To: design office
Subject: kick-off, two-wheeled hammer combat robot

Our robot combat team needs a new machine for the 60 lb class: a two-wheeled robot that fights with a sledgehammer head. The team builds, drives and repairs it itself. We need one a year. How the hammer gets its speed is open.

**Fighting**
- The head reaches at least 12 m/s. The robot can still close on its opponent while the hammer is in motion.
- It crosses the arena at 8 m/s or more.
- It drives and fights either way up, since it will be thrown.
- A bout lasts three minutes. The 24 V supply must give 2,250 W throughout.

**Strength**
- The hammer and all that holds it must spring back from 7 kN at the head in the direction of the blow, 9 kN outward along the handle, and 600 N square to both.
- It must survive a level fall of half a metre onto its wheels.
- Opponents carry blades. A cut tyre must not end the bout.

**Limits**
- 27.2 kg ready to fight, by the class rules.
- It travels assembled in our crate, 950 x 700 x 400 mm inside.

**Event rules and pit work**
- One hand-operated disconnect must cut all power. It must be within a gloved hand's reach from the side away from the weapon, and a lamp must show when power is on.
- Loss of the radio signal stops the drives.
- The batteries charge in place, and can be changed within ten minutes.
- Bent pieces must be replaceable one by one with hand tools.

**Cost**
Material and bought parts should stay below 5,000 euros, without the team's own hours. There is no money for tooling. Processes and suppliers are yours to choose.

**Design reasoning**

### What swings the hammer

A hammer with its own motor gets one short stroke. A drive that gives 27 N m puts 27 x π = 85 J into half a turn. It also adds a third motor and gearbox to a robot that has no mass to spare.

If the two wheels turn against each other, the whole robot spins and gathers energy over several turns. A 3.8 kg head at 13.5 m/s carries 346 J. So there is no weapon motor, and the head lies parallel to the axle so that its end faces strike.

| Choice | Taken | Alternative | Why it loses |
|---|---|---|---|
| Hammer drive | Wheels spin the robot | Own motor | 85 J a stroke, and a third drive to carry |
| Boom support | Two braces | Plain cantilever | 7 kN x 577 mm = 4 kN m on uprights 100 mm apart: a 40 kN couple |
| Boom material | Hardened steel | Titanium grade 5 | Lighter, but yields at about 880 MPa; the blow takes 1,125 |
| Reduction | Two spur stages | One stage | 137 teeth of module 1.25 are 174 mm across; the frame has 127 mm |
| | | Worm | A blow on the wheel cannot drive it back |
| Frame | Bolted bars | Welded box | Welds soften 6061-T6, and a bent bar cannot be swapped |
| Tyres | Foam-filled barrow tyres | Air | One cut ends the bout |

### A frame that hides inside the wheels

To run either way up, the body must stay inside the circle of the 330 mm tyres at any pitch. The frame is 412 wide, 250 high and 133 mm deep. Its farthest corner lies 145 mm from the axle, which leaves 20 mm to the floor. The track is 535 mm and the width over the tyres 625 mm.

Four angle rails and four front uprights form the box. On each side a 12 mm bulkhead ties the front to the rear, and is also the lid of the gear case.

The centre of mass lies about 106 mm ahead of the axle, and the head rests on the floor at 610 mm. The tyres therefore carry 1 - 106/610, or more than four fifths, of the weight. Lifting the head takes 27.0 x 9.81 x 0.106 = 28 N m; the two drives give 32.

### Boom and braces

The boom is a 10 mm leaf of 42CrMo4 at 46 HRC, which yields at about 1,350 MPa. It is 24 mm wide at the root, 33 at the clamp and 22 at the head.

- **Sideways, 7 kN.** The lever from the head to the clamp's edge is 272 mm. With 1,690 mm³ of section that gives 1,125 MPa. The clamp grips the boom by friction, because a hole here would fall where the boom bends most.
- **Up or down, 600 N.** The braces lie in the boom's plane and don't help. The worst place is the outer root bolt's hole: 600 N x 502 mm x 43/55 ÷ 200 mm³ = 1,180 MPa.
- **Braces.** Their lines meet 375 mm ahead of the axle. The side force there is 7 x 526/291 = 12.7 kN, or 14 kN along each brace: one pulls, the other is a strut. Rod ends rated at 30 kN, an M10 rod and a 16 mm tube carry it to blocks in front of the bulkheads.
- **Outward, 9 kN.** The root block's foot bears on the back of the central plate. The clamp passes most of the pull to the braces: four bolts at 6 kN, two faces and a friction of 0.15 hold 7 kN.

### Drive

Each wheel has a 24 V brushed motor of 4,800 rpm and 0.047 N m per ampere. The gears are 21 to 48 and 17 to 60 teeth, or 8.07 to 1.

| At each wheel | Value |
|---|---|
| Free speed | 4,800 / 8.07 = 595 rpm, 10.3 m/s |
| Torque for a bout, 47 A | 0.047 x 47 x 8.07 x 0.9 = 16 N m |
| Peak, 80 A | 27 N m |

On the spot, 595 rpm would spin the robot at 595 x 330/535 = 367 rpm without slip. With the tyres scrubbing I expect about 255 rpm. The head is then 504 mm from the centre of rotation and moves at 13.5 m/s.

At peak torque the second stage's flanks see about 840 MPa. Soft gear steel would pit, so all gears are case hardened.

In a level half-metre fall the robot brings 132 J. If each tyre gives 30 mm, each wheel takes 4.4 kN. The wheel overhangs, so its bearing sees 2.4 times that, 10.5 kN. A double-row 4204 is rated 12.5 kN. The axle bends at 4,400 x 94.5 / 785 = 530 MPa.

### Pieces, materials and processes

With one robot a year, tooling is out. Stock sections, flat profiles and short milling jobs keep the cost down.

| Pieces | Material | Process | What it asks of the shape |
|---|---|---|---|
| Rails, uprights, battery bars | 6061-T6 | Sawn, drilled in jigs | Stock sections, straight holes |
| Central plate, motor straps | 6061-T6 | Laser cut, drilled | Flat outline |
| Covers | 6061-T6, painted | Laser cut | Flat |
| Bulkheads, gear cases, side pads | 6061-T6 | Milled | Bearing seats bored in one set-up |
| Hubs | 6061-T6 | Turned, broached | Open keyway |
| Root block, clamp halves, brace blocks | 7075-T6 | Milled | Slots open to the cutter |
| Boom | 42CrMo4 | Laser cut, drilled, hardened | All holes before hardening |
| Head | 42CrMo4 | Turned, milled, hardened | Eye with 3 mm corners |
| Axles, brace rods | 42CrMo4, pre-hardened | Turned | No heat treatment afterwards |
| Gears, countershafts | 16MnCr5 | Turned, hobbed, case hardened | Room for the hob to run out |
| Brace tubes | Titanium grade 2 | Turned, tapped | Worked from both ends |
| Tyre foam | Foam | Laser cut | Flat rings |
| Trays, shelf, brackets | 5052-H32 | Laser cut, bent where needed | Even thickness |
| Rear cover | Polycarbonate | Routed | Rounded corners |

Bought: motors, controllers, packs, fuses, link, lamps, radio, beacon sensor, tyres, split rims, bearings, rod ends, rubber mounts and fasteners.

### Power, signals and the disconnect

Two 3 Ah packs in parallel feed both motors at 94 A. Three minutes take 4.7 of the 6 Ah. Each pack has a 50 A fuse and its own plug, where it is also charged.

All current to the controllers, board and lamps passes one removable link behind a notch in the rear cover. Pulling it cuts the drives, the control board and both lamps.

The first lamp shares the board's 2 A fuse. Alone it would go dark when that fuse blows, with the drives still under power. So a second lamp beside it has its own 0.5 A fuse and its own lead from the link.

The board reads an accelerometer and a beacon sensor, and times both motors within each turn so that the robot creeps while it spins. No cable crosses a moving joint.

### Assembly and pit work

1. Build each drive on the bench, with its bulkhead, outer upright and brace block.
2. Bolt up the front face, slide the drives in from the sides, then add rear rails, end members and covers.
3. Fit and wire shelf, controllers and board through the open rear.
4. Close the rear with cover, bars and packs as one unit on four bolts.
5. Fit the hammer and the braces. Draw up the clamp last, so that the braces set its place.
6. Put on the wheels.

### Check against the brief

| Target | Verdict |
|---|---|
| 27.2 kg | To be weighed; 27.0 kg estimated, so what to lighten, bulkheads first, must be settled before release |
| Crate 950 x 700 x 400 | Met: at most 849 x 625 x 330 |
| 24 V, 2,250 W, three minutes | To be tested: 4.7 of a nominal 6 Ah, but not yet proven are the capacity and voltage at 47 A a pack and the motors' heating. The packs' discharge curve is needed first: under 24 V, 2,250 W takes more than the controllers' 47 A |
| 8 m/s across the arena | To be tested; 10.3 m/s unloaded |
| Head at 12 m/s | To be tested; 13.5 m/s expected |
| Closing in while it spins | To be tested |
| Either way up | Met on its wheels, 20 mm clearance; thrown onto one tyre's side it may stay there at rest, since its weight acts 106 mm from the axle and the sidewall bears at about 124 mm. Driving the lower wheel then turns the body about the upright axle. With the weight half the width up, tipping it even over the tyre's full radius takes 9.81 x (165 - 106)/312 = 1.9 m/s² outward, which it has at 4.2 rad/s, or 40 rpm. To be tested: that it tips, and rolls on from tyre and head onto both wheels |
| 7 kN in the blow | To be tested; 1,125 of 1,350 MPa in the boom, not counting the pinch at the clamp's edge; the strut has little in hand, so its buckling load must be worked out, and the brace blocks need the wider seat named below |
| 9 kN outward | To be tested; depends on the clamp's grip of 7 kN, which needs the backing named below |
| 600 N square to both | To be tested; 1,180 of 1,350 MPa, before the hole's local peak, which passes the yield: the boom's root must grow wider than 24 mm |
| Half-metre level fall | To be tested; 530 MPa in the axle, and a tilted frame touches the floor once the tyres give 20 mm. Firmer foam is no cure, as under 25 mm of give the wheel bearing passes 12.5 kN: the frame's corners must be cut back, or both axle and bearing grow to suit firmer foam |
| Cut tyre | To be tested; there is no air to lose |
| Disconnect, lamp, radio loss | Disconnect cuts all power; its 24 mm loop, 6 mm proud of the rear cover, is to be tried with a gloved finger and widened if tight; lamp met, as the second lamp stays lit if the board's 2 A fuse blows; stop on radio loss to be tested |
| Packs charged in place, changed in ten minutes | Charging met; change to be timed: four bolts and two plugs free the rear unit, then four tray screws and the fuse leads free the packs |
| Single pieces replaceable | Met for the bolted frame and weapon, as the spare rear rails, trays and shelf come with their clinch nuts and standoffs in; missed for axles, countershafts and the gears on them, which need a press, and for rims, which are bonded to the tyres. Would the team accept ready spares here, shafts with gears and bearings pressed on and whole wheels, all changed with hand tools? A side's two shafts must then go into the case together, in mesh, since the output gear does not pass the countershaft's outer bearing |
| 5,000 euros | Not costed, a priced parts list is due; served by the steel boom, barrow tyres, brushed motors and sawn bars |

Weak spots still open:

- A half-metre fall on one wheel puts about 6.2 kN on it. That is 750 MPa in the axle, which may bend, and 15 kN on a bearing rated 12.5. The brief asks for a level fall only; does the team want a thicker axle and larger bearing for this one?
- If the clamp slips, 9 kN through the root alone would put about 330 MPa in the front rails, above the yield of 6061. The clamp bolts need checking before each bout, and the design needs thicker front rails or a stop for the clamp on the boom.
- The braces' side thrust pries at the block screws, on top of 6.3 kN of straight pull each. It acts 35 mm in front of the bulkhead's edge, which is only 12 mm wide, and so adds up to 18 kN a screw, together more than an M6 bears: the bulkhead needs a wider seat there, with screws of class 12.9 and its threads worked out.

I need your answer on the spare shafts and wheels before release, since a no changes how both are put together. Gears and bearings would then need fits, and tyres a hold on their rims, that come apart with hand tools. The model doesn't have these.

design.py (build123d, millimetres) builds the pieces and their assembly, and ends with product, the parts list, where each made piece names the folder of its shop programs. Its other words: bodies: what moves as one, the first standing still; joins: how the copies of a body hold; joints: a tree, each at 0 in the pose drawn; couples: gears, screws, belts and cables; rolls: how it runs on the floor; cables: drawn only; order: each copy with the way it comes from, and how far; show: about six seconds of the product at work; spins: how it spins; along: threaded on before the wire is fixed; yearly: how many are made in a year; spec: the ratings, loads, sizes and flows of such a product; drives: what moves each axis; tools: tool points with their payload. Part 1 of 3:

FILE: design.py
"""Two-wheeled hammer combat robot of the 60 lb class: it spins on the spot, and a braced boom swings a sledgehammer head.

Body coordinates: x along the axle, -y along the boom, z up, origin on the axle between the wheels.
The left half is the right half turned half a turn about the boom, so the robot balances either way up; only the right has the link and power lamps, only the left the radio and beacon sensor.
"""
import math

from build123d import *


# ---- Wheels
TYRE_D, TYRE_W, TRACK = 330, 90, 535
CROWN_W, CROWN_DROP, TYRE_BELLY_R = 72, 6, 124
GROOVES, GROOVE_PITCH, GROOVE_W, GROOVE_DEEP = 5, 15, 4, 4
TREAD_T, SIDEWALL_T, BEAD_W, BEAD_D = 9, 5, 8, 149  # the bead is stretched onto its seat
FOAM_T, FOAM_RINGS, FOAM_SLIT = 22, 3, 4  # 66 of foam, which the rim bolts squeeze to the 60 between the beads
FOAM_HOLES = (12, 45, 230)  # count, size, circle
BEAD_SEAT_D, RIM_D, RIM_W, RIM_T = 152.4, 165, 76, 2.5  # 6 inch bead seat
RIM_BORE, RIM_PCD, RIM_BOLTS = 40, 70, 4
HUB_D, HUB_L, HUB_FLANGE_D, HUB_FLANGE_T, HUB_PILOT_L = 34, 44, 90, 8, 10
WHEEL_X = TRACK / 2
HUB_END_X = WHEEL_X - RIM_T + HUB_PILOT_L
HUB_X = HUB_END_X - HUB_L

# ---- Frame
FRAME_W, FRAME_H, FRONT_Y, REAR_Y = 412, 250, -60, 73
RAIL, RAIL_T = 32, 3  # aluminium angle
REAR_RAIL_FACE = 25  # unequal angle, so that packs and shelf pass between the rear rails
OUTER_X, INNER_X, BOLT_Z = 147, 50, 110
UPRIGHT_L, OUTER_W, OUTER_T, INNER_W, INNER_T = 243, 35, 8, 22, 19
BAR_W, BAR_T, BAR_L = 25, 6, 236
TOP_Z = FRAME_H / 2
FACE_Y, BACK_Y = FRONT_Y + RAIL_T, REAR_Y - RAIL_T  # where the uprights meet the rails
MID_Y = (FRONT_Y + REAR_Y) / 2
UPRIGHT_XS = (OUTER_X, INNER_X, -INNER_X, -OUTER_X)
PLATE_H, PLATE_T, PLATE_SLOT_W, PLATE_SLOT_Z = 240, 5, 14, (24, 92)
PLATE_W, PLATE_Y = 2 * INNER_X + INNER_W, FACE_Y + INNER_T
PLATE_HOLE_D, PLATE_HOLE_AT = 8, (30, 73)
STAYS, STAY_D = ((-16, -115), (-1, -115)), 8  # two screws with spacers tie the central plate to the bottom rail
MEMBER_W, MEMBER_T, MEMBER_PLAY = 38, 6, 0.5
MEMBER_X, MEMBER_L = (FRAME_W - MEMBER_W) / 2, BACK_Y - FACE_Y - 2 * MEMBER_PLAY
MEMBER_STEP_L = REAR_Y - FRONT_Y - 2 * RAIL - 4 * MEMBER_PLAY
CORNER_X, CORNER_IN, END_X = 187, 9, 176  # screws at the rails' ends; "in" counts from the rail's heel
COVER_W, COVER_IN, COVER_T, COVER_SCREW_IN = 394, 15, 1.5, 24
COVER_D, COVER_ROW = REAR_Y - FRONT_Y - 2 * COVER_IN, (REAR_Y - FRONT_Y) / 2 - COVER_SCREW_IN
COVER_SCREW_XS = range(-125, 126, 50)
HEADING_LAMP_AT, EYE_D, EYE_L = (-47, 28), 8, 11
GUARD_W, GUARD_H, GUARD_T, GUARD_NOTCH, GUARD_R = 306, 198, 3, (95, -34), 5  # a notch at two corners lets a hand at link and plugs

# ---- Weapon
REACH, HEAD_D, HEAD_L, HEAD_CHAMFER, HEAD_CROWN = 610, 65, 156, 4, 2
HEAD_FLATS, HEAD_FLAT_W, EYE_PLAY, EYE_R, MOUTH = 60, 32, 0.4, 3, 1  # mouth: the lead-in of eye, clevis and forks
BOOM_T, BOOM_EDGE, BOOM_ROOT_Y, BOOM_TIP = 10, 2, -53, 74
BOOM_ROOT_W, BOOM_W, BOOM_TANG_W = 24, 33, 22
BOOM_TIP_Y = -REACH - BOOM_TIP
BOOM_WIDTHS = ((BOOM_ROOT_Y, BOOM_ROOT_W), (-130, BOOM_ROOT_W), (-245, BOOM_W), (-345, BOOM_W), (-550, BOOM_TANG_W), (BOOM_TIP_Y, BOOM_TANG_W))
KEEP_W, KEEP_L, KEEP_T, TAPPED_KEEP_T, KEEP_PLAY = 22, 22, 5, 10, 0.3
KEEP_YS = tuple(-REACH + way * ((HEAD_FLATS + KEEP_L) / 2 + KEEP_PLAY) for way in (-1, 1))
ROOT_W, ROOT_H, ROOT_NOSE_Y, ROOT_BOLT_YS = 42, 32, -108, (-72, -96)
ROOT_PLAY, ROOT_SLOT_R = 0.2, 2.6  # the boom's end stops on the slot's bottom, with the bolt holes in line
ROOT_FOOT_H, ROOT_FOOT_T, ROOT_SCREWS, ROOT_RELIEF = 92, 10, (32, 78), 3.5
ROOT_Y = PLATE_Y + PLATE_T
CLAMP_PIN = (38, -300)
CLAMP_OUTLINE = ((28, 48), (50, 10), (50, -18), (41, -38))  # one side, from the brace pins
CLAMP_TOP, CLAMP_GAP, CLAMP_RIB_W, CLAMP_BOLT_X, CLAMP_BOLT_YS = 11, 1, 51, 21, (36, -26)
CLAMP_FORK_PLAY, BLOCK_FORK_PLAY = 0.4, 0.1  # round the rod ends' balls, so that the clamp bears on the boom alone
BLOCK_H, BLOCK_FOOT_T, BLOCK_NOSE_H, BLOCK_L, BLOCK_SLOT_FROM = 74, 13, 28, 39, 11
BLOCK_PIN, BLOCK_SCREW_Z, BLOCK_SEAT = 27, 28, 5
ROD_END_D, ROD_END_W, ROD_END_MALE_L, ROD_END_FEMALE_L = 24, 12, 42, 36  # ISO 12240-4 series K, bore 8
TUBE_D, TUBE_L, TUBE_FROM, TUBE_THREAD_L, TUBE_CHAMFER = 16, 120, 28, 20, 1.5
ROD_D, ROD_L, ROD_THREAD_L, ROD_FROM = 10, 88, 24, 132
ROD_END_THREAD, ROD_CHAMFER = 8, 1  # the rod screws into the tube with a thread of its own full size
BRACE_RUN = (OUTER_X - CLAMP_PIN[0], FACE_Y - BLOCK_PIN - CLAMP_PIN[1])
BRACE_L = math.hypot(*BRACE_RUN)
PITCH = math.degrees(math.asin((TYRE_D - HEAD_D) / 2 / REACH))  # the head rests on the floor

# ---- Drive: two spur stages, 8.07 to 1
MODULE, BACKLASH = 1.25, 0.06
PINION_TEETH, FIRST_TEETH, COUNTER_TEETH, OUTPUT_TEETH = 21, 48, 17, 60
COUNTER_ANGLE, MOTOR_ANGLE = 96, 48  # lines of centres, from +y toward +z


def polar(length, angle, start=(0, 0)):
    return start[0] + length * math.cos(math.radians(angle)), start[1] + length * math.sin(math.radians(angle))


AXLE_AT = (0, 0)
COUNTER_AT = polar(MODULE * (COUNTER_TEETH + OUTPUT_TEETH) / 2, COUNTER_ANGLE)
MOTOR_AT = polar(MODULE * (PINION_TEETH + FIRST_TEETH) / 2, MOTOR_ANGLE, COUNTER_AT)
AXLE_BEARING, COUNTER_BEARING = (20, 42, 12, 27), (12, 28, 8, 17.1)  # 6004 and 6001: bore, outside, width, inner ring
WHEEL_BEARING = (20, 47, 18, 29)  # 4204, double row: it takes 2.4 times the wheel's load, 10.5 kN in a fall of half a metre, and is rated 12.5
SEAT_PLAY, JOURNAL_TIGHT, LEAD_IN = 0.02, 0.01, 0.5  # k5 journals; the outer rings slide in H7 seats, so that the case comes apart by hand
END_FLOAT = 0.3  # behind each bearing in the gear case, so that closing the case cannot pinch it
BULKHEAD_T, BULKHEAD_H, BULKHEAD_WEB, BULKHEAD_R = 12, 242, 3, 6
BULKHEAD_X, BULKHEAD_YS = OUTER_X - BULKHEAD_T / 2, (FACE_Y + OUTER_T, BACK_Y)
BULKHEAD_POCKETS = (((-41, -104), (62, -54)), ((-41, 72), (62, 104)), ((16, 36), (62, 66)))
EDGE_TAP_L, CASE_TAP_L, CASE_SCREW_BORE = 16, 12, 10
CASE_H, CASE_FLOOR, CASE_DECK, CASE_WALL, CASE_LUG_D, CASE_BLEND = 44, 5, 14, 3, 11, 7
CASE_ROOMS = ((AXLE_AT, 40.5), (COUNTER_AT, 33), (MOTOR_AT, 17))
CASE_BOSSES = ((AXLE_AT, 25), (COUNTER_AT, 18))
CASE_SCREWS = ((-8, -46), (38, -27), (-41, 63))
CASE_DOWELS, DOWEL_D, DOWEL_L = ((44, 14), (-41, 19)), 5, 12
CASE_X = BULKHEAD_X - CASE_H
DECK_X = CASE_X + CASE_DECK
PAD_H, PAD_FRONT, PAD_END_X, PAD_WALL = 80, -45, 184, 6
PAD_FLANGE_T, PAD_BOSS_D, PAD_SCREWS, PAD_LIP = 8, 56, 48, 2
PAD_REAR, PAD_SPIGOT_D, PAD_SPIGOT_L = 32, 53, 3
PAD_LIP_D, AXLE_LIP_D, COUNTER_LIP_D = 41, 36, 22
PAD_X = BULKHEAD_X + BULKHEAD_T
PAD_L = PAD_END_X - PAD_X
OUTER_BEARING_X = PAD_END_X - PAD_LIP - WHEEL_BEARING[2]
PINION_X, PINION_HUB_D, PINION_HUB_L, PINION_W = DECK_X - 7, 22, 8, 12
FIRST_X, FIRST_W, FIRST_BORE, FIRST_TIGHT, FIRST_HOLES = DECK_X + 2, 10, 14, 0.03, (4, 10, 38)  # holes: count, size, circle
COUNTER_W, COUNTER_COLLAR_D = 16, 16.5
OUTPUT_X, OUTPUT_W, OUTPUT_BORE, OUTPUT_HUB_D, OUTPUT_L, OUTPUT_HOLES = DECK_X + 14, 14, 22, 34, 20, (6, 15, 51)
AXLE_X, AXLE_END_X, AXLE_COLLAR_D, AXLE_THREAD, SLIP = DECK_X - AXLE_BEARING[2], HUB_END_X + 26, 26, 16, 0.03
AXLE_RELIEF_X, AXLE_RELIEF_D, AXLE_RELIEF_L = HUB_END_X - 2, 13, 4
AXLE_HOLLOW_D, AXLE_HOLLOW_L = 10, 55  # drilled from the inner end, which bends least
SPACER_D, SPACER_PLAY, SPACER_CHAMFER = 26.5, 0.2, 0.3
KEYS = {"pinion": (4, 16, 2.5), "first": (5, 10, 3), "output": (6, 18, 3.5), "hub": (6, 32, 3.5)}  # DIN 6885 A: size, length, depth in the shaft
MOTOR_D, MOTOR_L, MOTOR_SHAFT_D, MOTOR_SHAFT_L, MOTOR_PILOT_D, MOTOR_PCD = 76, 96, 12, 28, 32, 50
MOTOR_SCREWS = tuple(polar(MOTOR_PCD / 2, MOTOR_ANGLE + 120 * k, MOTOR_AT) for k in (-1, 0, 1))  # from outside, through bulkhead and case: a motor is changed with the case shut
MOTOR_VENTS, MOTOR_INLET, MOTOR_OUTLET = 6, (9, 40), (20, 6, 17)  # inlets: size, circle; outlets: length, width, from the face
MOTOR_LEAD_X, MOTOR_LEAD_Y, MOTOR_LEAD_ZS = 27, -8, (46, 52)
STRAP_W, STRAP_T, STRAP_X, STRAP_SCREW_IN = 8, 4, 8, 10.5
STRAP_EAR, STRAP_SLIT_AT, STRAP_SLIT, STRAP_TAP_L = (30, 32), 13, 2, 10  # the slit counts from the rail

# ---- Packs, which come out with the rear cover and its bars
PACK_W, PACK_L, PACK_T, PACK_R = 88, 116, 47, 11  # sub-C cells of 23 x 43 in their sleeve: two end to end, five high, two deep
PACK_X, PACK_Z, PACK_GAP, PACK_PAD, PACK_PAD_T = 48.5, -22, 3, (40, 90), 4
PACK_Y, PACK_SHIFT = BACK_Y - PACK_GAP - PACK_T, PACK_X - INNER_X
SHEET_T, SHEET_R = 2, 2
TRAY_PLAY, TRAY_WALL_W, TRAY_LIP_L, TRAY_LIP_H, TRAY_HOLE, TRAY_FOOT = 1.2, 40, 80, 14, 69.5, 7.5
TRAY_Y, TRAY_SCREW_ZS = PACK_Y - SHEET_T, (PACK_Z - TRAY_HOLE, PACK_Z + TRAY_HOLE)
FUSE_AT, FUSE_SCREWS, FUSE_BODY, FUSE_BASE_T = (121, 4), 56, (18, 46, 16), 6

# ---- Shelf on rubber mounts, with the controllers and the control board
MOUNT_D, MOUNT_L, MOUNT_TAP_L, MOUNTS = 15, 15, 6, ((PLATE_HOLE_AT[0], -PLATE_HOLE_AT[1]), (PLATE_HOLE_AT[0], -16))
SHELF_T, SHELF_MIDDLE, SHELF_WING, SHELF_R = 2, (110, 72), ((22, -98), (79, -30)), 4
SHELF_Y = ROOT_Y + MOUNT_L + SHELF_T
CONTROLLER_AT, CONTROLLER, CONTROLLER_SCREWS, CONTROLLER_FOOT_T = (57, -72), (44, 52, 12), ((57, -92), (57, -62)), 4
POST_D, POST_H, POST_X, MOTOR_TERMINAL_XS, TERMINAL_Z, SIGNAL_AT = 9, 13, 73, (41, 53), -38, (40, -56)
TIE_X, CROSSING_YS = 47, (3, 8, 13)  # three power leads cross the middle, one behind the other
BOARD_W, BOARD_H, BOARD_T, STANDOFF_L = 68, 70, 1.6, 8
BOARD_Y, BOARD_HOLES = SHELF_Y - SHELF_T + STANDOFF_L, [(a * 29, b * 30) for a in (-1, 1) for b in (-1, 1)]
CONNECTORS = {"signal": (9.9, 5.75, 7, 9.8), "receiver": (14.9, 5.75, 7, 9.8), "supply": (7.9, 8.5, 10.9, 16)}
CONNECTOR_WALL, CONNECTOR_FLOOR, PLUG_TIGHT = 0.8, 2, 0.04
SOCKETS = {"supply": (22, -15), "receiver": (-23, 15), "sensor": (-5, 15), "right controller": (18, -28), "left controller": (-18, 28), "bottom lamp": (5, -28), "top lamp": (-5, 28)}
RECEIVER_AT, RECEIVER_SCREWS = (-5, -78), 56
RECEIVER, RECEIVER_PAD, RECEIVER_GAP, RECEIVER_STRAP_W, RECEIVER_FOOT = (30, 40, 14), (26, 18, 4), 3, 18, 6

# ---- Link, pack sockets and beacon sensor, which look out through the rear cover's notches
BRACKET_T, BRACKET_FOOT, BRACKET_SCREW_BACK, BRACKET_SCREW_ZS = 3, 21, 14, (-63, -87)
PANEL_Y, PANEL_X, PANEL_ZS = 31, 97, (-100, -36)
SOCKET_X, PACK_SOCKET_Z, LINK_Z = 115, -52, -84
LINK, PACK_PLUG = (22, 11), (19, 9)  # of two sizes, so that the link goes into no pack socket; two cut corners key each
SOCKET_DEEP, SOCKET_NOSE, SOCKET_FLANGE, SOCKET_FLANGE_T, SOCKET_SCREWS, SOCKET_KEY = 18, 10, (26, 29), 2.5, 22, 2.5
PLUG_L, LOOP_D, LOOP_WIRE, POLE_PITCH, POLE_TAG = 13, 24, 5, 12, (5, 7, 6)

# ---- Power lamps, their fuses and aerial mast in the two open bays of the face
BRACKET_Y, BRACKET_X, BRACKET_ZS = -36, 78, (-96, -46)
POWER_LAMP_AT, SECOND_LAMP_AT, POWER_LAMP_D, POWER_LAMP_L = (111, -60), (111, -85), 12, 16
BOARD_FUSE_AT, LAMP_FUSE_AT, BOARD_FUSE_L = (88, -58), (88, -84), 28  # the second lamp has a fuse of its own
LAMP_PANEL = (POWER_LAMP_AT, SECOND_LAMP_AT, BOARD_FUSE_AT, LAMP_FUSE_AT)
MAST_AT, MAST_Y, MAST_T, MAST_LUG, MAST_W, MAST_L, MAST_LEAN = (103, -24), -47, 3, (25, 30), 7, 82, 7

# ---- Fasteners. Nuts lock themselves or jam; screws in tapped holes and clinch nuts have a nylon patch, which is not drawn
PITCHES = {3: 0.5, 4: 0.7, 5: 0.8, 6: 1, 8: 1.25, 10: 1.5, 16: 2}
TAP_DRILLS = {3: 2.5, 4: 3.3, 5: 4.2, 6: 5, 8: 6.8, 10: 8.5}
CLEAR = {3: 3.4, 4: 4.5, 5: 5.5, 6: 6.6, 8: 8.2, 10: 10.2}  # close fits on the weapon's shear bolts
COARSE, CUT_PLAY = {3: 3.6, 4: 4.8, 5: 5.8, 6: 7}, 0.8  # holes and windows that the laser cuts
CLINCH_NUTS = {3: (4.2, 6.3, 1.5), 5: (6.4, 8.7, 2), 6: (8.7, 11, 4)}  # shank, body, height
CAP_HEADS = {3: (5.5, 2.5), 4: (7, 3), 5: (8.5, 4), 6: (10, 5), 8: (13, 6), 10: (16, 8)}  # head, key
BUTTON_HEADS = {3: (5.7, 1.65, 2), 4: (7.6, 2.2, 2.5), 5: (9.5, 2.75, 3), 6: (10.5, 3.3, 4), 10: (17.5, 5.5, 6)}  # head, height, key
LOCK_NUTS = {4: (7, 3.2, 5), 5: (8, 4.7, 6.2), 6: (10, 5.2, 7), 8: (13, 6.8, 9.2), 10: (16, 8.4, 11.4), 16: (24, 14.8, 19.6)}  # flats, hexagon, height
THIN_NUTS = {8: (13, 4), 10: (16, 5), 12: (18, 6)}
UP, DOWN = (Align.CENTER, Align.CENTER, Align.MIN), (Align.CENTER, Align.CENTER, Align.MAX)


# ======== Features that several pieces share

def tapped(d, depth):
    """A blind thread, with its tap drill three pitches deeper."""
    Hole(d / 2, depth)
    Hole(TAP_DRILLS[d] / 2, depth + 3 * PITCHES[d])


def bore(d, depth, lead=LEAD_IN):
    """A seat with its lead-in."""
    Cylinder(d / 2, depth, align=DOWN, mode=Mode.SUBTRACT)
    Cone(d / 2 - lead, d / 2 + lead, 2 * lead, align=DOWN, mode=Mode.SUBTRACT)


def from_below(*points):
    return Locations(*[Pos(*p) * Rot(180, 0, 0) for p in points])


def turned(points):
    """The half section (radius, z) of a round piece."""
    with BuildSketch(Plane.XZ) as section:
        Polygon(*points, align=None)
    return section.sketch


def ring_section(inside, outside, length, c=LEAD_IN):
    a, b = inside / 2, outside / 2
    return turned([(a + c, 0), (b - c, 0), (b, c), (b, length - c), (b - c, length), (a + c, length), (a, length - c), (a, c)])


def tip_radius(count):
    return MODULE * (count + 2) / 2


def teeth(count):
    """An involute spur gear of 20 degrees, with a tooth on +x."""
    pitch, angle = MODULE * count / 2, math.radians(20)
    base, root, tip = pitch * math.cos(angle), pitch - 1.25 * MODULE, tip_radius(count)
    involute = lambda r: math.tan(a := math.acos(min(base / r, 1))) - a
    half = lambda r: math.degrees((math.pi * MODULE / 2 - BACKLASH) / 2 / pitch + involute(pitch) - involute(r))
    start = max(base, root)
    radii = [start + (tip - start) * k / 4 for k in range(5)]
    step = 360 / count
    with BuildLine() as tooth:
        for way in (-1, 1):
            Spline(*[polar(r, way * half(r)) for r in radii])
            if root < start:
                Line(polar(root, way * half(root)), polar(start, way * half(start)))
        ThreePointArc(polar(tip, -half(tip)), (tip, 0), polar(tip, half(tip)))
        ThreePointArc(polar(root, half(root)), polar(root, step / 2), polar(root, step - half(root)))
    return Face(Wire([edge.rotate(Axis.Z, k * step) for k in range(count) for edge in tooth.edges()]))


def keyway_top(key, d):
    size, _, depth = KEYS[key]
    return d / 2 - depth + size + 0.3


def keyway(key, d, length):
    """The broached keyway of a hub, on +x."""
    Box(keyway_top(key, d), KEYS[key][0], length, align=(Align.MIN, Align.CENTER, Align.MIN), mode=Mode.SUBTRACT)


def key_seat(key, d, z):
    """Where a key lies on a shaft: the middle of its seat's floor, on +x."""
    return Plane((d / 2 - KEYS[key][2], 0, z), x_dir=(0, 0, 1), z_dir=(1, 0, 0))


def key_outline(key, plane=Plane.XY):
    with BuildSketch(plane) as outline:
        SlotOverall(KEYS[key][1], KEYS[key][0])
    return outline.sketch


def opposed(*points):
    """Places of the right half, then the same of the left."""
    return [(way * x, way * z) for way in (1, -1) for x, z in points]


def corners_near(sketch, points):
    return [min(sketch.vertices(), key=lambda v: math.dist((v.X, v.Y), p)) for p in points]


def blended(circles):
    """One outline anticlockwise round the circles (centre, radius, radius of the hollow that leads to the next)."""
    heading = lambda a, b: math.degrees(math.atan2(b[1] - a[1], b[0] - a[0]))
    hollows = []
    for (a, ra, r), (b, rb, _) in zip(circles, circles[1:] + circles[:1]):
        apart = math.dist(a, b)
        hollows.append(polar(ra + r, heading(a, b) - math.degrees(math.acos((apart ** 2 + (ra + r) ** 2 - (rb + r) ** 2) / (2 * apart * (ra + r)))), a))
    with BuildSketch() as outline:
        with BuildLine():
            for k, (centre, radius, r) in enumerate(circles):
                start, end = heading(centre, hollows[k - 1]), heading(centre, hollows[k])
                following, its_radius, _ = circles[(k + 1) % len(circles)]
                CenterArc(centre, radius, start, (end - start) % 360)
                RadiusArc(polar(radius, end, centre), polar(its_radius, heading(following, hollows[k]), following), r)
        make_face()
    return outline.sketch


def bent_strip(path, thickness=SHEET_T, radius=SHEET_R):
    """The section of a strip that is bent square at each inner point of its middle line."""
    with BuildSketch() as section:
        with BuildLine():
            FilletPolyline(*path, radius=radius + thickness / 2)
        trace(line_width=thickness)
    return section.sketch


def hat_path(inside, height, half_length):
    """The middle line of a hat section: crown on y = 0, feet up to y = height."""
    wall, low, high = (inside + SHEET_T) / 2, SHEET_T / 2, height - SHEET_T / 2
    return [(-half_length, high), (-wall, high), (-wall, low), (wall, low), (wall, high), (half_length, high)]


# ======== Frame

def make_rail(face_holes, face=RAIL):
    """Heel on the x axis, face flange along +y, deck flange along +z."""
    with BuildPart() as rail:
        with BuildSketch(Plane.YZ):
            Polygon((0, 0), (face, 0), (face, RAIL_T), (RAIL_T, RAIL_T), (RAIL_T, RAIL), (0, RAIL), align=None)
        extrude(amount=FRAME_W / 2, both=True)
        for x, d in face_holes:
            with Locations((x, BOLT_IN, RAIL_T)):
                Hole(d / 2, RAIL_T)
        with Locations(Plane.XZ):
            with Locations(*[(way * x, z) for way in (-1, 1) for x, z in ((CORNER_X, CORNER_IN), (END_X, COVER_SCREW_IN))]):
                Hole(CLEAR[5] / 2, RAIL_T)
            with Locations(*[(x, COVER_SCREW_IN) for x in COVER_SCREW_XS]):
                Hole(3 / 2, RAIL_T)
    return rail.part


BOLT_IN = TOP_Z - BOLT_Z
FRONT_RAIL_HOLES = [(x, CLEAR[6]) for x in UPRIGHT_XS]
REAR_RAIL_HOLES = [(x, CLINCH_NUTS[6][0] if abs(x) == INNER_X else CLEAR[6]) for x in UPRIGHT_XS]
RAIL_STAY_HOLES = [(-x, TOP_Z + z) for x, z in STAYS]


def make_front_rail():
    return make_rail(FRONT_RAIL_HOLES)


def make_bottom_front_rail():
    with BuildPart() as rail:
        add(make_front_rail())
        with Locations(*RAIL_STAY_HOLES):
            Hole(CLEAR[4] / 2)
    return rail.part


def make_rear_rail():
    """It carries a motor's strap, and the nuts for the battery bars"""
    with BuildPart() as rail:
        add(make_rail(REAR_RAIL_HOLES, REAR_RAIL_FACE))
        with Locations(Plane.XZ), Locations((-STRAP_X, STRAP_SCREW_IN)):
            Hole(CLEAR[4] / 2, RAIL_T)
    return rail.part


def make_upright(width, thickness, holes, length=UPRIGHT_L):
    with BuildPart() as upright:
        Box(width, length, thickness, align=UP)
        for z, d in holes:
            with Locations((0, z, thickness)):
                Hole(d / 2)
    return upright.part


def both_ways(*holes):
    return sorted({(way * z, d) for z, d in holes for way in (-1, 1)})


OUTER_HOLES = both_ways((BOLT_Z, CLEAR[6]), (BLOCK_SCREW_Z, CLEAR[6]))
INNER_HOLES = both_ways((BOLT_Z, CLEAR[6]), (0, CLEAR[6]))
BAR_HOLES = both_ways((BOLT_Z, CLEAR[6])) + [(-z, CLEAR[5]) for z in TRAY_SCREW_ZS]


def make_outer_upright():
    return make_upright(OUTER_W, OUTER_T, OUTER_HOLES)


def make_inner_upright():
    return make_upright(INNER_W, INNER_T, INNER_HOLES)


def make_battery_bar():
    """A rear upright outside the rails. It backs a pack, and holds its tray and the rear cover"""
    return make_upright(BAR_W, BAR_T, BAR_HOLES, BAR_L)


def make_central_plate():
    with BuildPart() as plate:
        with BuildSketch():
            RectangleRounded(PLATE_W, PLATE_H, 2)
            RectangleRounded(ROOT_W + CUT_PLAY, ROOT_H + CUT_PLAY, 0.5, mode=Mode.SUBTRACT)
            with GridLocations(0, sum(PLATE_SLOT_Z), 1, 2):
                SlotOverall(PLATE_SLOT_Z[1] - PLATE_SLOT_Z[0], PLATE_SLOT_W, rotation=90, mode=Mode.SUBTRACT)
            with GridLocations(2 * INNER_X, BOLT_Z, 2, 3):
                Circle(COARSE[6] / 2, mode=Mode.SUBTRACT)
            with GridLocations(*ROOT_SCREWS, 2, 2):
                Circle(COARSE[5] / 2, mode=Mode.SUBTRACT)
            with Locations(*opposed(PLATE_HOLE_AT)):
                Circle(PLATE_HOLE_D / 2, mode=Mode.SUBTRACT)
            with Locations(*opposed(*MOUNTS)):
                Circle(COARSE[4] / 2, mode=Mode.SUBTRACT)
        extrude(amount=PLATE_T)
        with Locations(*STAYS):
            Hole(CLEAR[4] / 2)
    return plate.part


MEMBER_HOLES = [(END_X - MEMBER_X, k * COVER_ROW) for k in (-1, 0, 1)] + [(CORNER_X - MEMBER_X, way * (REAR_Y - MID_Y - CORNER_IN)) for way in (-1, 1)]


def make_end_member():
    """Its ends lie under the rails' flanges; its middle comes up flush with them."""
    with BuildPart() as member:
        Box(MEMBER_W, MEMBER_L, MEMBER_T, align=DOWN)
        Box(MEMBER_W, MEMBER_STEP_L, RAIL_T, align=UP)
        with Locations(*MEMBER_HOLES):
            Hole(5 / 2)
    return member.part


def make_cover():
    with BuildPart() as cover:
        with BuildSketch():
            RectangleRounded(COVER_W, COVER_D, 2)
            with Locations(*[(x, way * COVER_ROW) for x in COVER_SCREW_XS for way in (-1, 1)]):
                Circle(COARSE[3] / 2, mode=Mode.SUBTRACT)
            with GridLocations(2 * END_X, COVER_ROW, 2, 3):
                Circle(COARSE[5] / 2, mode=Mode.SUBTRACT)
            with Locations((HEADING_LAMP_AT[0], HEADING_LAMP_AT[1] - MID_Y)):
                Circle((EYE_D + CUT_PLAY) / 2, mode=Mode.SUBTRACT)
        extrude(amount=COVER_T)
    return cover.part


FUSE_HOLES = [(FUSE_AT[0], FUSE_AT[1] + way * FUSE_SCREWS / 2) for way in (-1, 1)]
GUARD_HOLES = {5: opposed(*FUSE_HOLES), 6: opposed(*[(INNER_X, z) for z in TRAY_SCREW_ZS])}  # oversize, so that the sheet can move


def make_rear_cover():
    """Its x and y are the body's x and z"""
    with BuildPart() as cover:
        with BuildSketch() as sheet:
            Polygon(*opposed((GUARD_NOTCH[0], -GUARD_H / 2), GUARD_NOTCH, (GUARD_W / 2, GUARD_NOTCH[1]), (GUARD_W / 2, GUARD_H / 2)), align=None)
            fillet(sheet.vertices(), GUARD_R)
            for d, places in GUARD_HOLES.items():
                with Locations(*places):
                    Circle(d / 2, mode=Mode.SUBTRACT)
        extrude(amount=GUARD_T)
    return cover.part


# ======== Drive. These pieces lie with z along the axle, outward; their x and y are the body's y and z

RECEIVER_HOLES = [(RECEIVER_AT[0] + way * RECEIVER_SCREWS / 2, RECEIVER_AT[1]) for way in (-1, 1)]
BRACKET_HOLES, PANEL_HOLES = ([(y + BRACKET_SCREW_BACK, z) for z in BRACKET_SCREW_ZS] for y in (BRACKET_Y, PANEL_Y))
WEB_HOLES = RECEIVER_HOLES + BRACKET_HOLES + PANEL_HOLES
PAD_HOLES = [(a * PAD_SCREWS / 2, b * PAD_SCREWS / 2) for a in (-1, 1) for b in (-1, 1)]
EDGE_HOLES = ((BULKHEAD_YS[0], -1, (-BOLT_Z, -BLOCK_SCREW_Z, BLOCK_SCREW_Z, BOLT_Z)), (BULKHEAD_YS[1], 1, (-BOLT_Z, BOLT_Z)))


def make_bulkhead():
    """Ties the outer upright to the rear rails, and is the lid of the gear case"""
    with BuildPart() as bulkhead:
        with Locations((sum(BULKHEAD_YS) / 2, 0)):
            Box(BULKHEAD_YS[1] - BULKHEAD_YS[0], BULKHEAD_H, BULKHEAD_T, align=UP)
        with BuildSketch(Plane.XY.offset(BULKHEAD_WEB)):
            for (x0, y0), (x1, y1) in BULKHEAD_POCKETS:
                with Locations(((x0 + x1) / 2, (y0 + y1) / 2)):
                    RectangleRounded(x1 - x0, y1 - y0, BULKHEAD_R)
        extrude(amount=BULKHEAD_T, mode=Mode.SUBTRACT)
        with Locations((0, 0, BULKHEAD_T)):
            bore(PAD_SPIGOT_D, BULKHEAD_T)
            with Locations(*PAD_HOLES):
                Hole(6 / 2)
            with Locations(*CASE_SCREWS):
                CounterBoreHole(CLEAR[5] / 2, CASE_SCREW_BORE / 2, BULKHEAD_T / 2)
            with Locations(*MOTOR_SCREWS):
                Hole(CLEAR[5] / 2)
            with Locations(*WEB_HOLES):
                Hole(CLEAR[4] / 2)
            with Locations(*CASE_DOWELS):
                Hole((DOWEL_D + 0.02) / 2)
            with Locations(COUNTER_AT):
                Hole(COUNTER_LIP_D / 2)
        with from_below(COUNTER_AT):
            bore(COUNTER_BEARING[1] + SEAT_PLAY, COUNTER_BEARING[2])
        for y, way, heights in EDGE_HOLES:
            with Locations(*[Plane((y, z, BULKHEAD_T / 2), z_dir=(way, 0, 0)) for z in heights]):
                tapped(6, EDGE_TAP_L)
    return bulkhead.part


MAST_BOSS_AT, MAST_BOSS_R, MAST_TAP_L = (MAST_Y + 6, MAST_AT[1]), 8, 8.5


def case_outline():
    axle, counter, motor = ((at, radius + CASE_WALL, CASE_BLEND) for at, radius in CASE_ROOMS)
    screws, dowels, lugs = ([(at, CASE_LUG_D / 2, CASE_BLEND) for at in places] for places in (CASE_SCREWS, CASE_DOWELS, MOTOR_SCREWS))
    with BuildSketch() as outline:
        add(blended([axle, screws[0], axle, screws[1], axle, dowels[0], axle, counter, lugs[0], motor, lugs[1], motor, lugs[2], counter, screws[2], counter,
                     dowels[1], axle, (MAST_BOSS_AT, MAST_BOSS_R, CASE_BLEND)]))
        with Locations((MAST_Y, MAST_AT[1])):
            Rectangle(MAST_BOSS_R, 2 * MAST_BOSS_R, align=(Align.MAX, Align.CENTER), mode=Mode.SUBTRACT)
    return outline.sketch


def case_room():
    axle, counter, motor = ((at, radius, CASE_BLEND) for at, radius in CASE_ROOMS)
    return blended([axle, counter, motor, counter])


def case_deck():
    return blended([(at, radius, 2 * CASE_BLEND) for at, radius in CASE_BOSSES])


def make_gear_case():
    """Closed by the bulkhead, the motor and the sealed bearings, and packed with grease"""
    with BuildPart() as case:
        extrude(case_outline(), amount=CASE_H)
        extrude(Pos(0, 0, CASE_FLOOR) * case_room(), amount=CASE_H, mode=Mode.SUBTRACT)
        extrude(case_deck(), amount=CASE_DECK)
        with Locations((*AXLE_AT, CASE_DECK)):
            bore(AXLE_BEARING[1] + SEAT_PLAY, AXLE_BEARING[2] + END_FLOAT)
            Hole(AXLE_LIP_D / 2, CASE_DECK)
        with Locations((*COUNTER_AT, CASE_DECK)):
            bore(COUNTER_BEARING[1] + SEAT_PLAY, COUNTER_BEARING[2] + END_FLOAT)
            Hole(COUNTER_LIP_D / 2, CASE_DECK)
        with from_below(MOTOR_AT):
            bore(MOTOR_PILOT_D, CASE_FLOOR)
        with Locations(*MOTOR_SCREWS):
            Hole(CLEAR[5] / 2)
        with Locations(*[(*at, CASE_H) for at in CASE_SCREWS]):
            tapped(5, CASE_TAP_L)
        with Locations(*[(*at, CASE_H) for at in CASE_DOWELS]):
            Hole((DOWEL_D - 0.02) / 2, DOWEL_L / 2 + 1)
        with Locations(Plane((MAST_Y, MAST_AT[1], MAST_AT[0] - CASE_X), z_dir=(-1, 0, 0))):
            tapped(4, MAST_TAP_L)
    return case.part


def pad_outline():
    with BuildSketch() as outline:
        side = [(PAD_FRONT, PAD_H / 2), (-PAD_SCREWS / 2, PAD_H / 2), (PAD_REAR, PAD_REAR)]
        Polygon(*[(x, -y) for x, y in side], *side[::-1], align=None)
        fillet(outline.vertices().group_by(Axis.X)[-1], 6)
    return outline.sketch


def make_side_pad():
    """Housing of the wheel bearing; its front wall guards the boss."""
    with BuildPart() as pad:
        extrude(pad_outline(), amount=PAD_FLANGE_T)
        with Locations((PAD_FRONT + PAD_WALL / 2, 0)):
            Box(PAD_WALL, PAD_H, PAD_L, align=UP)
        Cylinder(PAD_BOSS_D / 2, PAD_L, align=UP)
        Cylinder((PAD_SPIGOT_D - SLIP) / 2, PAD_SPIGOT_L, align=DOWN)
        chamfer(pad.edges().group_by(Axis.Z)[0], LEAD_IN)
        Hole(PAD_LIP_D / 2)
        with from_below((0, 0, -PAD_SPIGOT_L)):
            bore(WHEEL_BEARING[1] + SEAT_PLAY, PAD_SPIGOT_L + PAD_L - PAD_LIP)
        with Locations(*PAD_HOLES):
            Hole(CLEAR[6] / 2)
    return pad.part


AXLE_L = AXLE_END_X - AXLE_X
AXLE_STEPS = [  # diameter, and the x where it ends
    (AXLE_BEARING[0] + JOURNAL_TIGHT, DECK_X), (AXLE_COLLAR_D, OUTPUT_X), (OUTPUT_BORE - SLIP, OUTER_BEARING_X - 1),
    (WHEEL_BEARING[0] + JOURNAL_TIGHT, OUTER_BEARING_X + WHEEL_BEARING[2]), (AXLE_BEARING[0] - SLIP, AXLE_RELIEF_X),
    (AXLE_RELIEF_D, AXLE_RELIEF_X + AXLE_RELIEF_L), (AXLE_THREAD, AXLE_END_X)]
AXLE_KEYS = (("output", OUTPUT_BORE, OUTPUT_X + OUTPUT_L / 2 - AXLE_X), ("hub", AXLE_BEARING[0], HUB_X + HUB_L / 2 - 2 - AXLE_X))


def shaft_section(steps, start, first, last, lead=LEAD_IN):
    """Steps one after the other, with a chamfer at each end and a lead-in where a seat begins."""
    points, z = [(0, 0)], 0
    for k, (d, end) in enumerate(steps):
        before, after = (steps[k - 1][0] if k else 0), (steps[k + 1][0] if k + 1 < len(steps) else 0)
        a = first if not k else lead * (d - before > 1.5)
        b = last if not after else lead * (d - after > 1.5)
        points += [(d / 2 - a, z), (d / 2, z + a)] if a else [(d / 2, z)]
        z = end - start
        points += [(d / 2, z - b), (d / 2 - b, z)] if b else [(d / 2, z)]
    return points + [(0, z)]


AXLE_SECTION = shaft_section(AXLE_STEPS, AXLE_X, 1, 1.5, 0.3)


def make_axle():
    with BuildPart() as axle:
        revolve(turned(AXLE_SECTION), Axis.Z)
        with from_below((0, 0)):
            Hole(AXLE_HOLLOW_D / 2, AXLE_HOLLOW_L)
        for key, d, z in AXLE_KEYS:
            extrude(key_outline(key, key_seat(key, d, z)), amount=d, mode=Mode.SUBTRACT)
    return axle.part


COUNTER_X, COUNTER_TEETH_X = DECK_X - COUNTER_BEARING[2], FIRST_X + FIRST_W + 1
COUNTER_STEPS = [
    (COUNTER_BEARING[0] + JOURNAL_TIGHT, DECK_X), (FIRST_BORE + FIRST_TIGHT, FIRST_X + FIRST_W), (COUNTER_COLLAR_D, BULKHEAD_X),
    (COUNTER_BEARING[0] + JOURNAL_TIGHT, BULKHEAD_X + COUNTER_BEARING[2])]
COUNTER_SECTION = shaft_section(COUNTER_STEPS, COUNTER_X, LEAD_IN, LEAD_IN)
COUNTER_KEY = ("first", FIRST_BORE, FIRST_X + FIRST_W / 2 - 0.5 - COUNTER_X)


def make_countershaft():
    """The second pinion is cut on its shaft"""
    with BuildPart() as shaft:
        revolve(turned(COUNTER_SECTION), Axis.Z)
        extrude(Pos(0, 0, COUNTER_TEETH_X - COUNTER_X) * teeth(COUNTER_TEETH), amount=COUNTER_W, dir=(0, 0, 1))
        extrude(key_outline("first", key_seat(*COUNTER_KEY)), amount=FIRST_BORE, mode=Mode.SUBTRACT)
    return shaft.part


def make_gear(count, width, key, d, holes, hub=None):
    length = hub[1] if hub else width
    with BuildPart() as gear:
        extrude(teeth(count), amount=width, dir=(0, 0, 1))
        if hub:
            Cylinder(hub[0] / 2, length, align=UP)
        with Locations((0, 0, length)):
            bore(d, length)
        with from_below((0, 0)):
            bore(d, length)
        keyway(key, d, length)
        if holes:
            with PolarLocations(holes[2] / 2, holes[0], 180 / holes[0]):
                Hole(holes[1] / 2)
    return gear.part


def make_output_gear():
    return make_gear(OUTPUT_TEETH, OUTPUT_W, "output", OUTPUT_BORE, OUTPUT_HOLES, (OUTPUT_HUB_D, OUTPUT_L))


def make_first_gear():
    return make_gear(FIRST_TEETH, FIRST_W, "first", FIRST_BORE, FIRST_HOLES)


PINION_L = PINION_W + PINION_HUB_L
PINION_SCREW = Plane((0, PINION_HUB_D / 2, PINION_W + PINION_HUB_L / 2), z_dir=(0, 1, 0))


def make_motor_pinion():
    """It sits on the motor with its hub toward the motor's face"""
    with BuildPart() as pinion:
        add(make_gear(PINION_TEETH, PINION_W, "pinion", MOTOR_SHAFT_D, None, (PINION_HUB_D, PINION_L)))
        with Locations(PINION_SCREW):
            Hole(4 / 2, PINION_HUB_D / 2)
    return pinion.part


GEAR_SPACER = (OUTPUT_BORE + SPACER_PLAY, SPACER_D, OUTER_BEARING_X - OUTPUT_X - OUTPUT_L)
WHEEL_SPACER = (AXLE_BEARING[0] + SPACER_PLAY, SPACER_D, HUB_X - OUTER_BEARING_X - WHEEL_BEARING[2])


def make_gear_spacer():
    with BuildPart() as spacer:
        revolve(ring_section(*GEAR_SPACER, SPACER_CHAMFER), Axis.Z)
    return spacer.part


def make_wheel_spacer():
    with BuildPart() as spacer:
        revolve(ring_section(*WHEEL_SPACER, SPACER_CHAMFER), Axis.Z)
    return spacer.part


HUB_FACE, HUB_PILOT_D = HUB_L - HUB_PILOT_L, RIM_BORE - 0.1


def make_hub():
    with BuildPart() as hub:
        Cylinder(HUB_D / 2, HUB_L, align=UP)
        with Locations((0, 0, HUB_FACE)):
            Cylinder(HUB_FLANGE_D / 2, HUB_FLANGE_T, align=DOWN)
            Cylinder(HUB_PILOT_D / 2, HUB_PILOT_L, align=UP)
        rims = hub.edges().filter_by(GeomType.CIRCLE)
        chamfer(rims.group_by(Axis.Z)[0] + rims.group_by(Axis.Z)[-1] + rims.group_by(SortBy.RADIUS)[-1], LEAD_IN)
        with Locations((0, 0, HUB_L)):
            bore(AXLE_BEARING[0], HUB_L)
        with from_below((0, 0)):
            bore(AXLE_BEARING[0], HUB_L)
        keyway("hub", AXLE_BEARING[0], HUB_L)
        with PolarLocations(RIM_PCD / 2, RIM_BOLTS, 45):
            Hole(CLEAR[8] / 2)
    return hub.part


def make_rim_half():
    seat, flange, edge = BEAD_SEAT_D / 2, RIM_W / 2, RIM_D / 2
    with BuildPart() as rim:
        with BuildSketch(Plane.XZ) as section:
            Polygon((RIM_BORE / 2, 0), (seat, 0), (seat, flange), (edge, flange), (edge, TYRE_W / 2), (edge - RIM_T, TYRE_W / 2), (edge - RIM_T, flange + RIM_T),
                    (seat - RIM_T, flange + RIM_T), (seat - RIM_T, RIM_T), (RIM_BORE / 2, RIM_T), align=None)
            for corner, radius in (((seat, 0), 14), ((seat - RIM_T, RIM_T), 14 - RIM_T), ((seat - RIM_T, flange + RIM_T), 3), ((edge, flange), 3), ((edge - RIM_T, flange + RIM_T), 1)):
                fillet(corners_near(section, [corner]), radius)
        revolve(axis=Axis.Z)
        with PolarLocations(RIM_PCD / 2, RIM_BOLTS, 45):
            Hole(8.4 / 2)
    return rim.part


def tyre_section(tread, wall, bead):
    """The tyre's outline, or with tread, wall and bead taken off, that of the room inside it."""
    crown, seat = TYRE_D / 2 - tread, BEAD_D / 2
    with BuildSketch(Plane.XZ) as section:
        with BuildLine():
            shoulder, heel = (crown - CROWN_DROP, CROWN_W / 2 - wall), (RIM_D / 2 + 1, RIM_W / 2 - bead)
            ThreePointArc((shoulder[0], -shoulder[1]), (crown, 0), shoulder)
            for way in (-1, 1):
                Spline((shoulder[0], way * shoulder[1]), (crown - 17, way * (TYRE_W / 2 - wall - 2)), (TYRE_BELLY_R, way * (TYRE_W / 2 - wall)), (heel[0], way * heel[1]),
                       tangents=[(-0.5, way), (-1, -0.3 * way)])
            Polyline((heel[0], heel[1]), (seat, heel[1]), (seat, -heel[1]), (heel[0], -heel[1]))
        make_face()
    return section.sketch


def make_tyre():
    with BuildPart() as tyre:
        revolve(tyre_section(0, 0, 0), Axis.Z)
        revolve(tyre_section(TREAD_T, SIDEWALL_T, BEAD_W), Axis.Z, mode=Mode.SUBTRACT)
        with BuildSketch(Plane.XZ):
            for k in range(GROOVES):
                z = (k - (GROOVES - 1) / 2) * GROOVE_PITCH
                with Locations((TYRE_D / 2 - CROWN_DROP * (2 * z / CROWN_W) ** 2, z)):
                    SlotOverall(2 * GROOVE_DEEP, GROOVE_W)
        revolve(axis=Axis.Z, mode=Mode.SUBTRACT)
    return tyre.part


def make_tyre_foam():
    """A ring of the firm foam that stands in for air and backs the beads against the rim's flanges. It is slit once, to wind in through the bead"""
    with BuildPart() as foam:
        with BuildSketch():
            Circle(TYRE_D / 2 - TREAD_T)
            Circle(BEAD_D / 2, mode=Mode.SUBTRACT)
            with PolarLocations(FOAM_HOLES[2] / 2, FOAM_HOLES[0], 180 / FOAM_HOLES[0]):
                Circle(FOAM_HOLES[1] / 2, mode=Mode.SUBTRACT)
            Rectangle(TYRE_D / 2, FOAM_SLIT, align=(Align.MIN, Align.CENTER), mode=Mode.SUBTRACT)
        extrude(amount=FOAM_T)
    return foam.part


def make_motor():
    """Can, magnets and end bells; its face lies on z = 0. Air comes in at the brush end and leaves by slots at the fan, through screens that aren't drawn"""
    with BuildPart() as motor:
        Cylinder(MOTOR_D / 2, MOTOR_L, align=DOWN)
        chamfer(motor.edges().filter_by(GeomType.CIRCLE), 1)
        Cylinder((MOTOR_PILOT_D - 0.05) / 2, 3, align=UP)
        with Locations((MOTOR_LEAD_Y - MOTOR_AT[0], sum(MOTOR_LEAD_ZS) / 2 + 6 - MOTOR_AT[1], MOTOR_LEAD_X - CASE_X)):
            Box(8, 25, 13, align=DOWN)
        with Locations((0, 0, -12)):
            Cylinder(54 / 2, MOTOR_L - 22, align=DOWN, mode=Mode.SUBTRACT)
        Hole((MOTOR_SHAFT_D + 0.02) / 2, MOTOR_L - 2)
        with Locations((0, 0, -MOTOR_L)), PolarLocations(MOTOR_INLET[1] / 2, MOTOR_VENTS):
            Hole(MOTOR_INLET[0] / 2, 12)
        with Locations((0, 0, -MOTOR_OUTLET[2])), PolarLocations(MOTOR_D / 2, MOTOR_VENTS):
            Box(MOTOR_D / 2, *MOTOR_OUTLET[:2], mode=Mode.SUBTRACT)
        with Locations(*[(y - MOTOR_AT[0], z - MOTOR_AT[1]) for y, z in MOTOR_SCREWS]):
            Hole(5 / 2, 10)
    return motor.part


MOTOR_KEY = ("pinion", MOTOR_SHAFT_D, PINION_X + PINION_L / 2 - CASE_X)


def make_armature():
    with BuildPart() as armature:
        with Locations((0, 0, MOTOR_SHAFT_L)):
            Cylinder((MOTOR_SHAFT_D - 0.02) / 2, MOTOR_SHAFT_L + MOTOR_L - 2.1, align=DOWN)
        chamfer(armature.edges().group_by(Axis.Z)[-1], LEAD_IN)
        for z, d, length in ((-12.1, 18, 10), (-22, 50, 48), (-70, 26, 15.9)):
            with Locations((0, 0, z)):
                Cylinder(d / 2, length, align=DOWN)
        with Locations((0, 0, -MOTOR_OUTLET[2])), PolarLocations(16, 8):  # the fan's blades
            Box(18, 1.5, MOTOR_OUTLET[1])
        extrude(key_outline("pinion", key_seat(*MOTOR_KEY)), amount=MOTOR_SHAFT_D, mode=Mode.SUBTRACT)
    return armature.part


STRAP_SCREW, STRAP_TOP = REAR_Y - STRAP_SCREW_IN - MOTOR_AT[0], TOP_Z - RAIL_T - MOTOR_AT[1]


def strap_outline():
    with BuildSketch() as outline:
        Circle(MOTOR_D / 2 + STRAP_T)
        with Locations((STRAP_SCREW + 6, STRAP_TOP)):
            RectangleRounded(*STRAP_EAR, 2, align=(Align.MAX, Align.MAX))
        Circle(MOTOR_D / 2, mode=Mode.SUBTRACT)
        with Locations((0, STRAP_TOP - STRAP_SLIT_AT)):
            Rectangle(MOTOR_D, STRAP_SLIT, align=(Align.MIN, Align.CENTER), mode=Mode.SUBTRACT)
    return outline.sketch


def make_motor_strap():
    """A slit collar round the motor's far end. One screw hangs it from the rear rail and draws the slit shut"""
    with BuildPart() as strap:
        extrude(strap_outline(), amount=STRAP_W / 2, both=True)
        with Locations(Plane((STRAP_SCREW, STRAP_TOP, 0), z_dir=(0, 1, 0))):
            Hole(CLEAR[4] / 2, STRAP_SLIT_AT)
        with Locations(Plane((STRAP_SCREW, STRAP_TOP - STRAP_SLIT_AT - STRAP_SLIT / 2, 0), z_dir=(0, 1, 0))):
            tapped(4, STRAP_TAP_L)
    return strap.part


# ======== Weapon

def root_outline():
    """Seen along the axle, with x toward the head from the back of the central plate."""
    nose, slot, side = ROOT_Y - ROOT_NOSE_Y, ROOT_Y - BOOM_ROOT_Y - ROOT_PLAY / 2, ROOT_H / 2
    with BuildSketch() as outline:
        Rectangle(ROOT_FOOT_T, ROOT_FOOT_H, align=(Align.MAX, Align.CENTER))
        Rectangle(nose, ROOT_H, align=(Align.MIN, Align.CENTER))
        chamfer(outline.vertices().group_by(Axis.X)[-1], 3)
        with GridLocations(0, 2 * (side + ROOT_RELIEF), 1, 2):  # reliefs, so that the foot seats flat on the plate
            Circle(ROOT_RELIEF, mode=Mode.SUBTRACT)
        with Locations((slot, 0)):
            RectangleRounded(nose, BOOM_T + ROOT_PLAY, ROOT_SLOT_R, align=(Align.MIN, Align.CENTER), mode=Mode.SUBTRACT)
        chamfer(corners_near(outline, [(nose, way * BOOM_T / 2) for way in (-1, 1)]), MOUTH)
    return outline.sketch


def make_root_block():
    """A clevis through the central plate: the boom's pull bears its foot on the plate's back."""
    with BuildPart() as block:
        extrude(root_outline(), amount=ROOT_W / 2, both=True)
        with Locations(*[Plane((ROOT_Y - y, 0, 0), z_dir=(0, 1, 0)) for y in ROOT_BOLT_YS]):
            Hole(CLEAR[10] / 2)
        with Locations(Plane((-ROOT_FOOT_T, 0, 0), x_dir=(0, 0, 1), z_dir=(-1, 0, 0))):
            with GridLocations(*ROOT_SCREWS, 2, 2):
                Hole(5 / 2, ROOT_FOOT_T)
    return block.part


def boom_outline():
    side = [(BOOM_ROOT_Y - y, width / 2) for y, width in BOOM_WIDTHS]
    with BuildSketch() as outline:
        Polygon(*[(x, -y) for x, y in side], *side[::-1], align=None)
    return outline.sketch


BOOM_HOLES = [(BOOM_ROOT_Y - y, 0) for y in ROOT_BOLT_YS + KEEP_YS]


def make_boom():
    """A leaf of 42CrMo4 at 46 HRC, 1350 MPa. Sideways it springs back from 7 kN at the head, and from the 110 J that the body puts through it in a blow; up and down from 40 J."""
    with BuildPart() as boom:
        extrude(boom_outline(), amount=BOOM_T / 2, both=True)
        chamfer(boom.edges().filter_by(Plane.XY), BOOM_EDGE)
        with Locations(*BOOM_HOLES):
            Hole(CLEAR[10] / 2)
    return boom.part


def clamp_outline():
    with BuildSketch() as outline:
        Polygon(*CLAMP_OUTLINE[::-1], *[(-x, y) for x, y in CLAMP_OUTLINE], align=None)
        fillet(outline.vertices(), 4)
    return outline.sketch

CLAMP_BOLTS = [(way * CLAMP_BOLT_X, y) for way in (1, -1) for y in CLAMP_BOLT_YS]
CLAMP_GROOVE_W, CLAMP_FORK = BOOM_W + 0.2, ROD_END_W + CLAMP_FORK_PLAY


def make_brace_clamp():
    """One of two halves that grip the undrilled boom and take the rod ends in double shear. z = 0 is the boom's middle."""
    with BuildPart() as clamp:
        extrude(Pos(0, 0, CLAMP_TOP) * clamp_outline(), amount=CLAMP_GAP / 2 - CLAMP_TOP)
        Box(CLAMP_GROOVE_W, 200, BOOM_T, mode=Mode.SUBTRACT)
        with GridLocations(CLAMP_RIB_W + 50, 0, 2, 1):
            Box(50, 200, CLAMP_FORK, mode=Mode.SUBTRACT)
        with Locations(*CLAMP_BOLTS):
            Hole(CLEAR[5] / 2)
        with GridLocations(2 * CLAMP_PIN[0], 0, 2, 1):
            Hole(CLEAR[8] / 2)
    return clamp.part


def block_outline():
    """Seen along the axle, with x toward the head from the upright's face."""
    with BuildSketch() as outline:
        Rectangle(BLOCK_FOOT_T, BLOCK_H, align=(Align.MIN, Align.CENTER))
        Rectangle(BLOCK_L, BLOCK_NOSE_H, align=(Align.MIN, Align.CENTER))
        chamfer(outline.vertices().group_by(Axis.X)[-1], 2)
        fillet(corners_near(outline, [(BLOCK_FOOT_T, way * BLOCK_NOSE_H / 2) for way in (-1, 1)]), 5.5)
        with Locations((BLOCK_SLOT_FROM, 0)):
            RectangleRounded(BLOCK_L, ROD_END_W + BLOCK_FORK_PLAY, 5.5, align=(Align.MIN, Align.CENTER), mode=Mode.SUBTRACT)
        chamfer(corners_near(outline, [(BLOCK_L, way * ROD_END_W / 2) for way in (-1, 1)]), MOUTH)
    return outline.sketch


BLOCK_BORE = 11


def make_brace_block():
    with BuildPart() as block:
        extrude(block_outline(), amount=OUTER_W / 2, both=True)
        with Locations(Plane((BLOCK_PIN, 0, 0), z_dir=(0, 1, 0))):
            Hole(CLEAR[8] / 2)
        with Locations(*[Plane((BLOCK_FOOT_T, way * BLOCK_SCREW_Z, 0), z_dir=(1, 0, 0)) for way in (-1, 1)]):
            CounterBoreHole(CLEAR[6] / 2, BLOCK_BORE / 2, BLOCK_FOOT_T - BLOCK_SEAT)
    return block.part


def make_brace_tube():
    with BuildPart() as tube:
        Cylinder(TUBE_D / 2, TUBE_L, align=UP)
        chamfer(tube.edges().filter_by(GeomType.CIRCLE), TUBE_CHAMFER)
        for end, thread_d in ((from_below((0, 0)), ROD_END_THREAD), (Locations((0, 0, TUBE_L)), ROD_D)):
            with end:
                Hole(TAP_DRILLS[thread_d] / 2, TUBE_L / 2)
                Hole(thread_d / 2, TUBE_THREAD_L)
    return tube.part


ROD_SECTION = shaft_section([(ROD_D, ROD_L - ROD_THREAD_L), (ROD_END_THREAD, ROD_L)], 0, ROD_CHAMFER, ROD_CHAMFER)


def make_brace_rod():
    """In a blow one brace is a strut, so both threads run out and leave no neck"""
    with BuildPart() as rod:
        revolve(turned(ROD_SECTION), Axis.Z)
    return rod.part


def make_rod_end(female):
    """The shank runs along +z, the bolt along y."""
    length = ROD_END_FEMALE_L if female else ROD_END_MALE_L
    with BuildPart() as end:
        Cylinder(ROD_END_D / 2, 9, rotation=(90, 0, 0))
        Cylinder(11 / 2, ROD_END_W, rotation=(90, 0, 0))
        Cylinder(8 / 2, length, align=UP)
        if female:
            revolve(turned([(0, 10), (9 / 2, 10), (12.5 / 2, 16), (12.5 / 2, length), (0, length)]), Axis.Z)
            with BuildSketch(Plane.XY.offset(length)):
                RegularPolygon(13 / 2, 6, major_radius=False)
            extrude(amount=-6)
            with Locations((0, 0, length)):
                Hole(8 / 2, 16)
        with Locations(Plane.XZ):
            Hole(8.03 / 2)
    return end.part


def make_head():
    """It lies along z; the eye runs through it along x."""
    radius, end = HEAD_D / 2, HEAD_L / 2
    with BuildPart() as head:
        with BuildSketch(Plane.XZ):
            with BuildLine():
                face, side = (radius - HEAD_CHAMFER, end - HEAD_CROWN), (radius, end - HEAD_CROWN - HEAD_CHAMFER)
                for way in (-1, 1):
                    TangentArc((0, way * end), (face[0], way * face[1]), tangent=(1, 0))
                Polyline((face[0], -face[1]), (side[0], -side[1]), side, face)
                Line((0, -end), (0, end))
            make_face()
        revolve(axis=Axis.Z)
        with GridLocations(HEAD_FLATS + 10, 0, 2, 1):
            Box(10, HEAD_D, HEAD_FLAT_W, mode=Mode.SUBTRACT)
        with BuildSketch(Plane.YZ):
            RectangleRounded(BOOM_T + EYE_PLAY, BOOM_TANG_W + EYE_PLAY, EYE_R)
        extrude(amount=radius, both=True, mode=Mode.SUBTRACT)
        flats = head.faces().filter_by(Axis.X)
        chamfer([edge for flat in flats for wire in flat.inner_wires() for edge in wire.edges()], MOUTH)
    return head.part


def make_keep(thickness, hole):
    """Screwed in pairs across the boom, before and behind the head."""
    with BuildPart() as keep:
        with BuildSketch():
            RectangleRounded(KEEP_W, KEEP_L, 3)
            Circle(hole / 2, mode=Mode.SUBTRACT)
        extrude(amount=thickness)
    return keep.part


def make_head_keep():
    return make_keep(KEEP_T, CLEAR[10])


def make_tapped_keep():
    """It is the nut as well, since a lock nut would reach the floor"""
    return make_keep(TAPPED_KEEP_T, 10)


# ======== Electrics

TRAY_H, TRAY_NUTS = BACK_Y - TRAY_Y, [(0, way * TRAY_HOLE) for way in (-1, 1)]
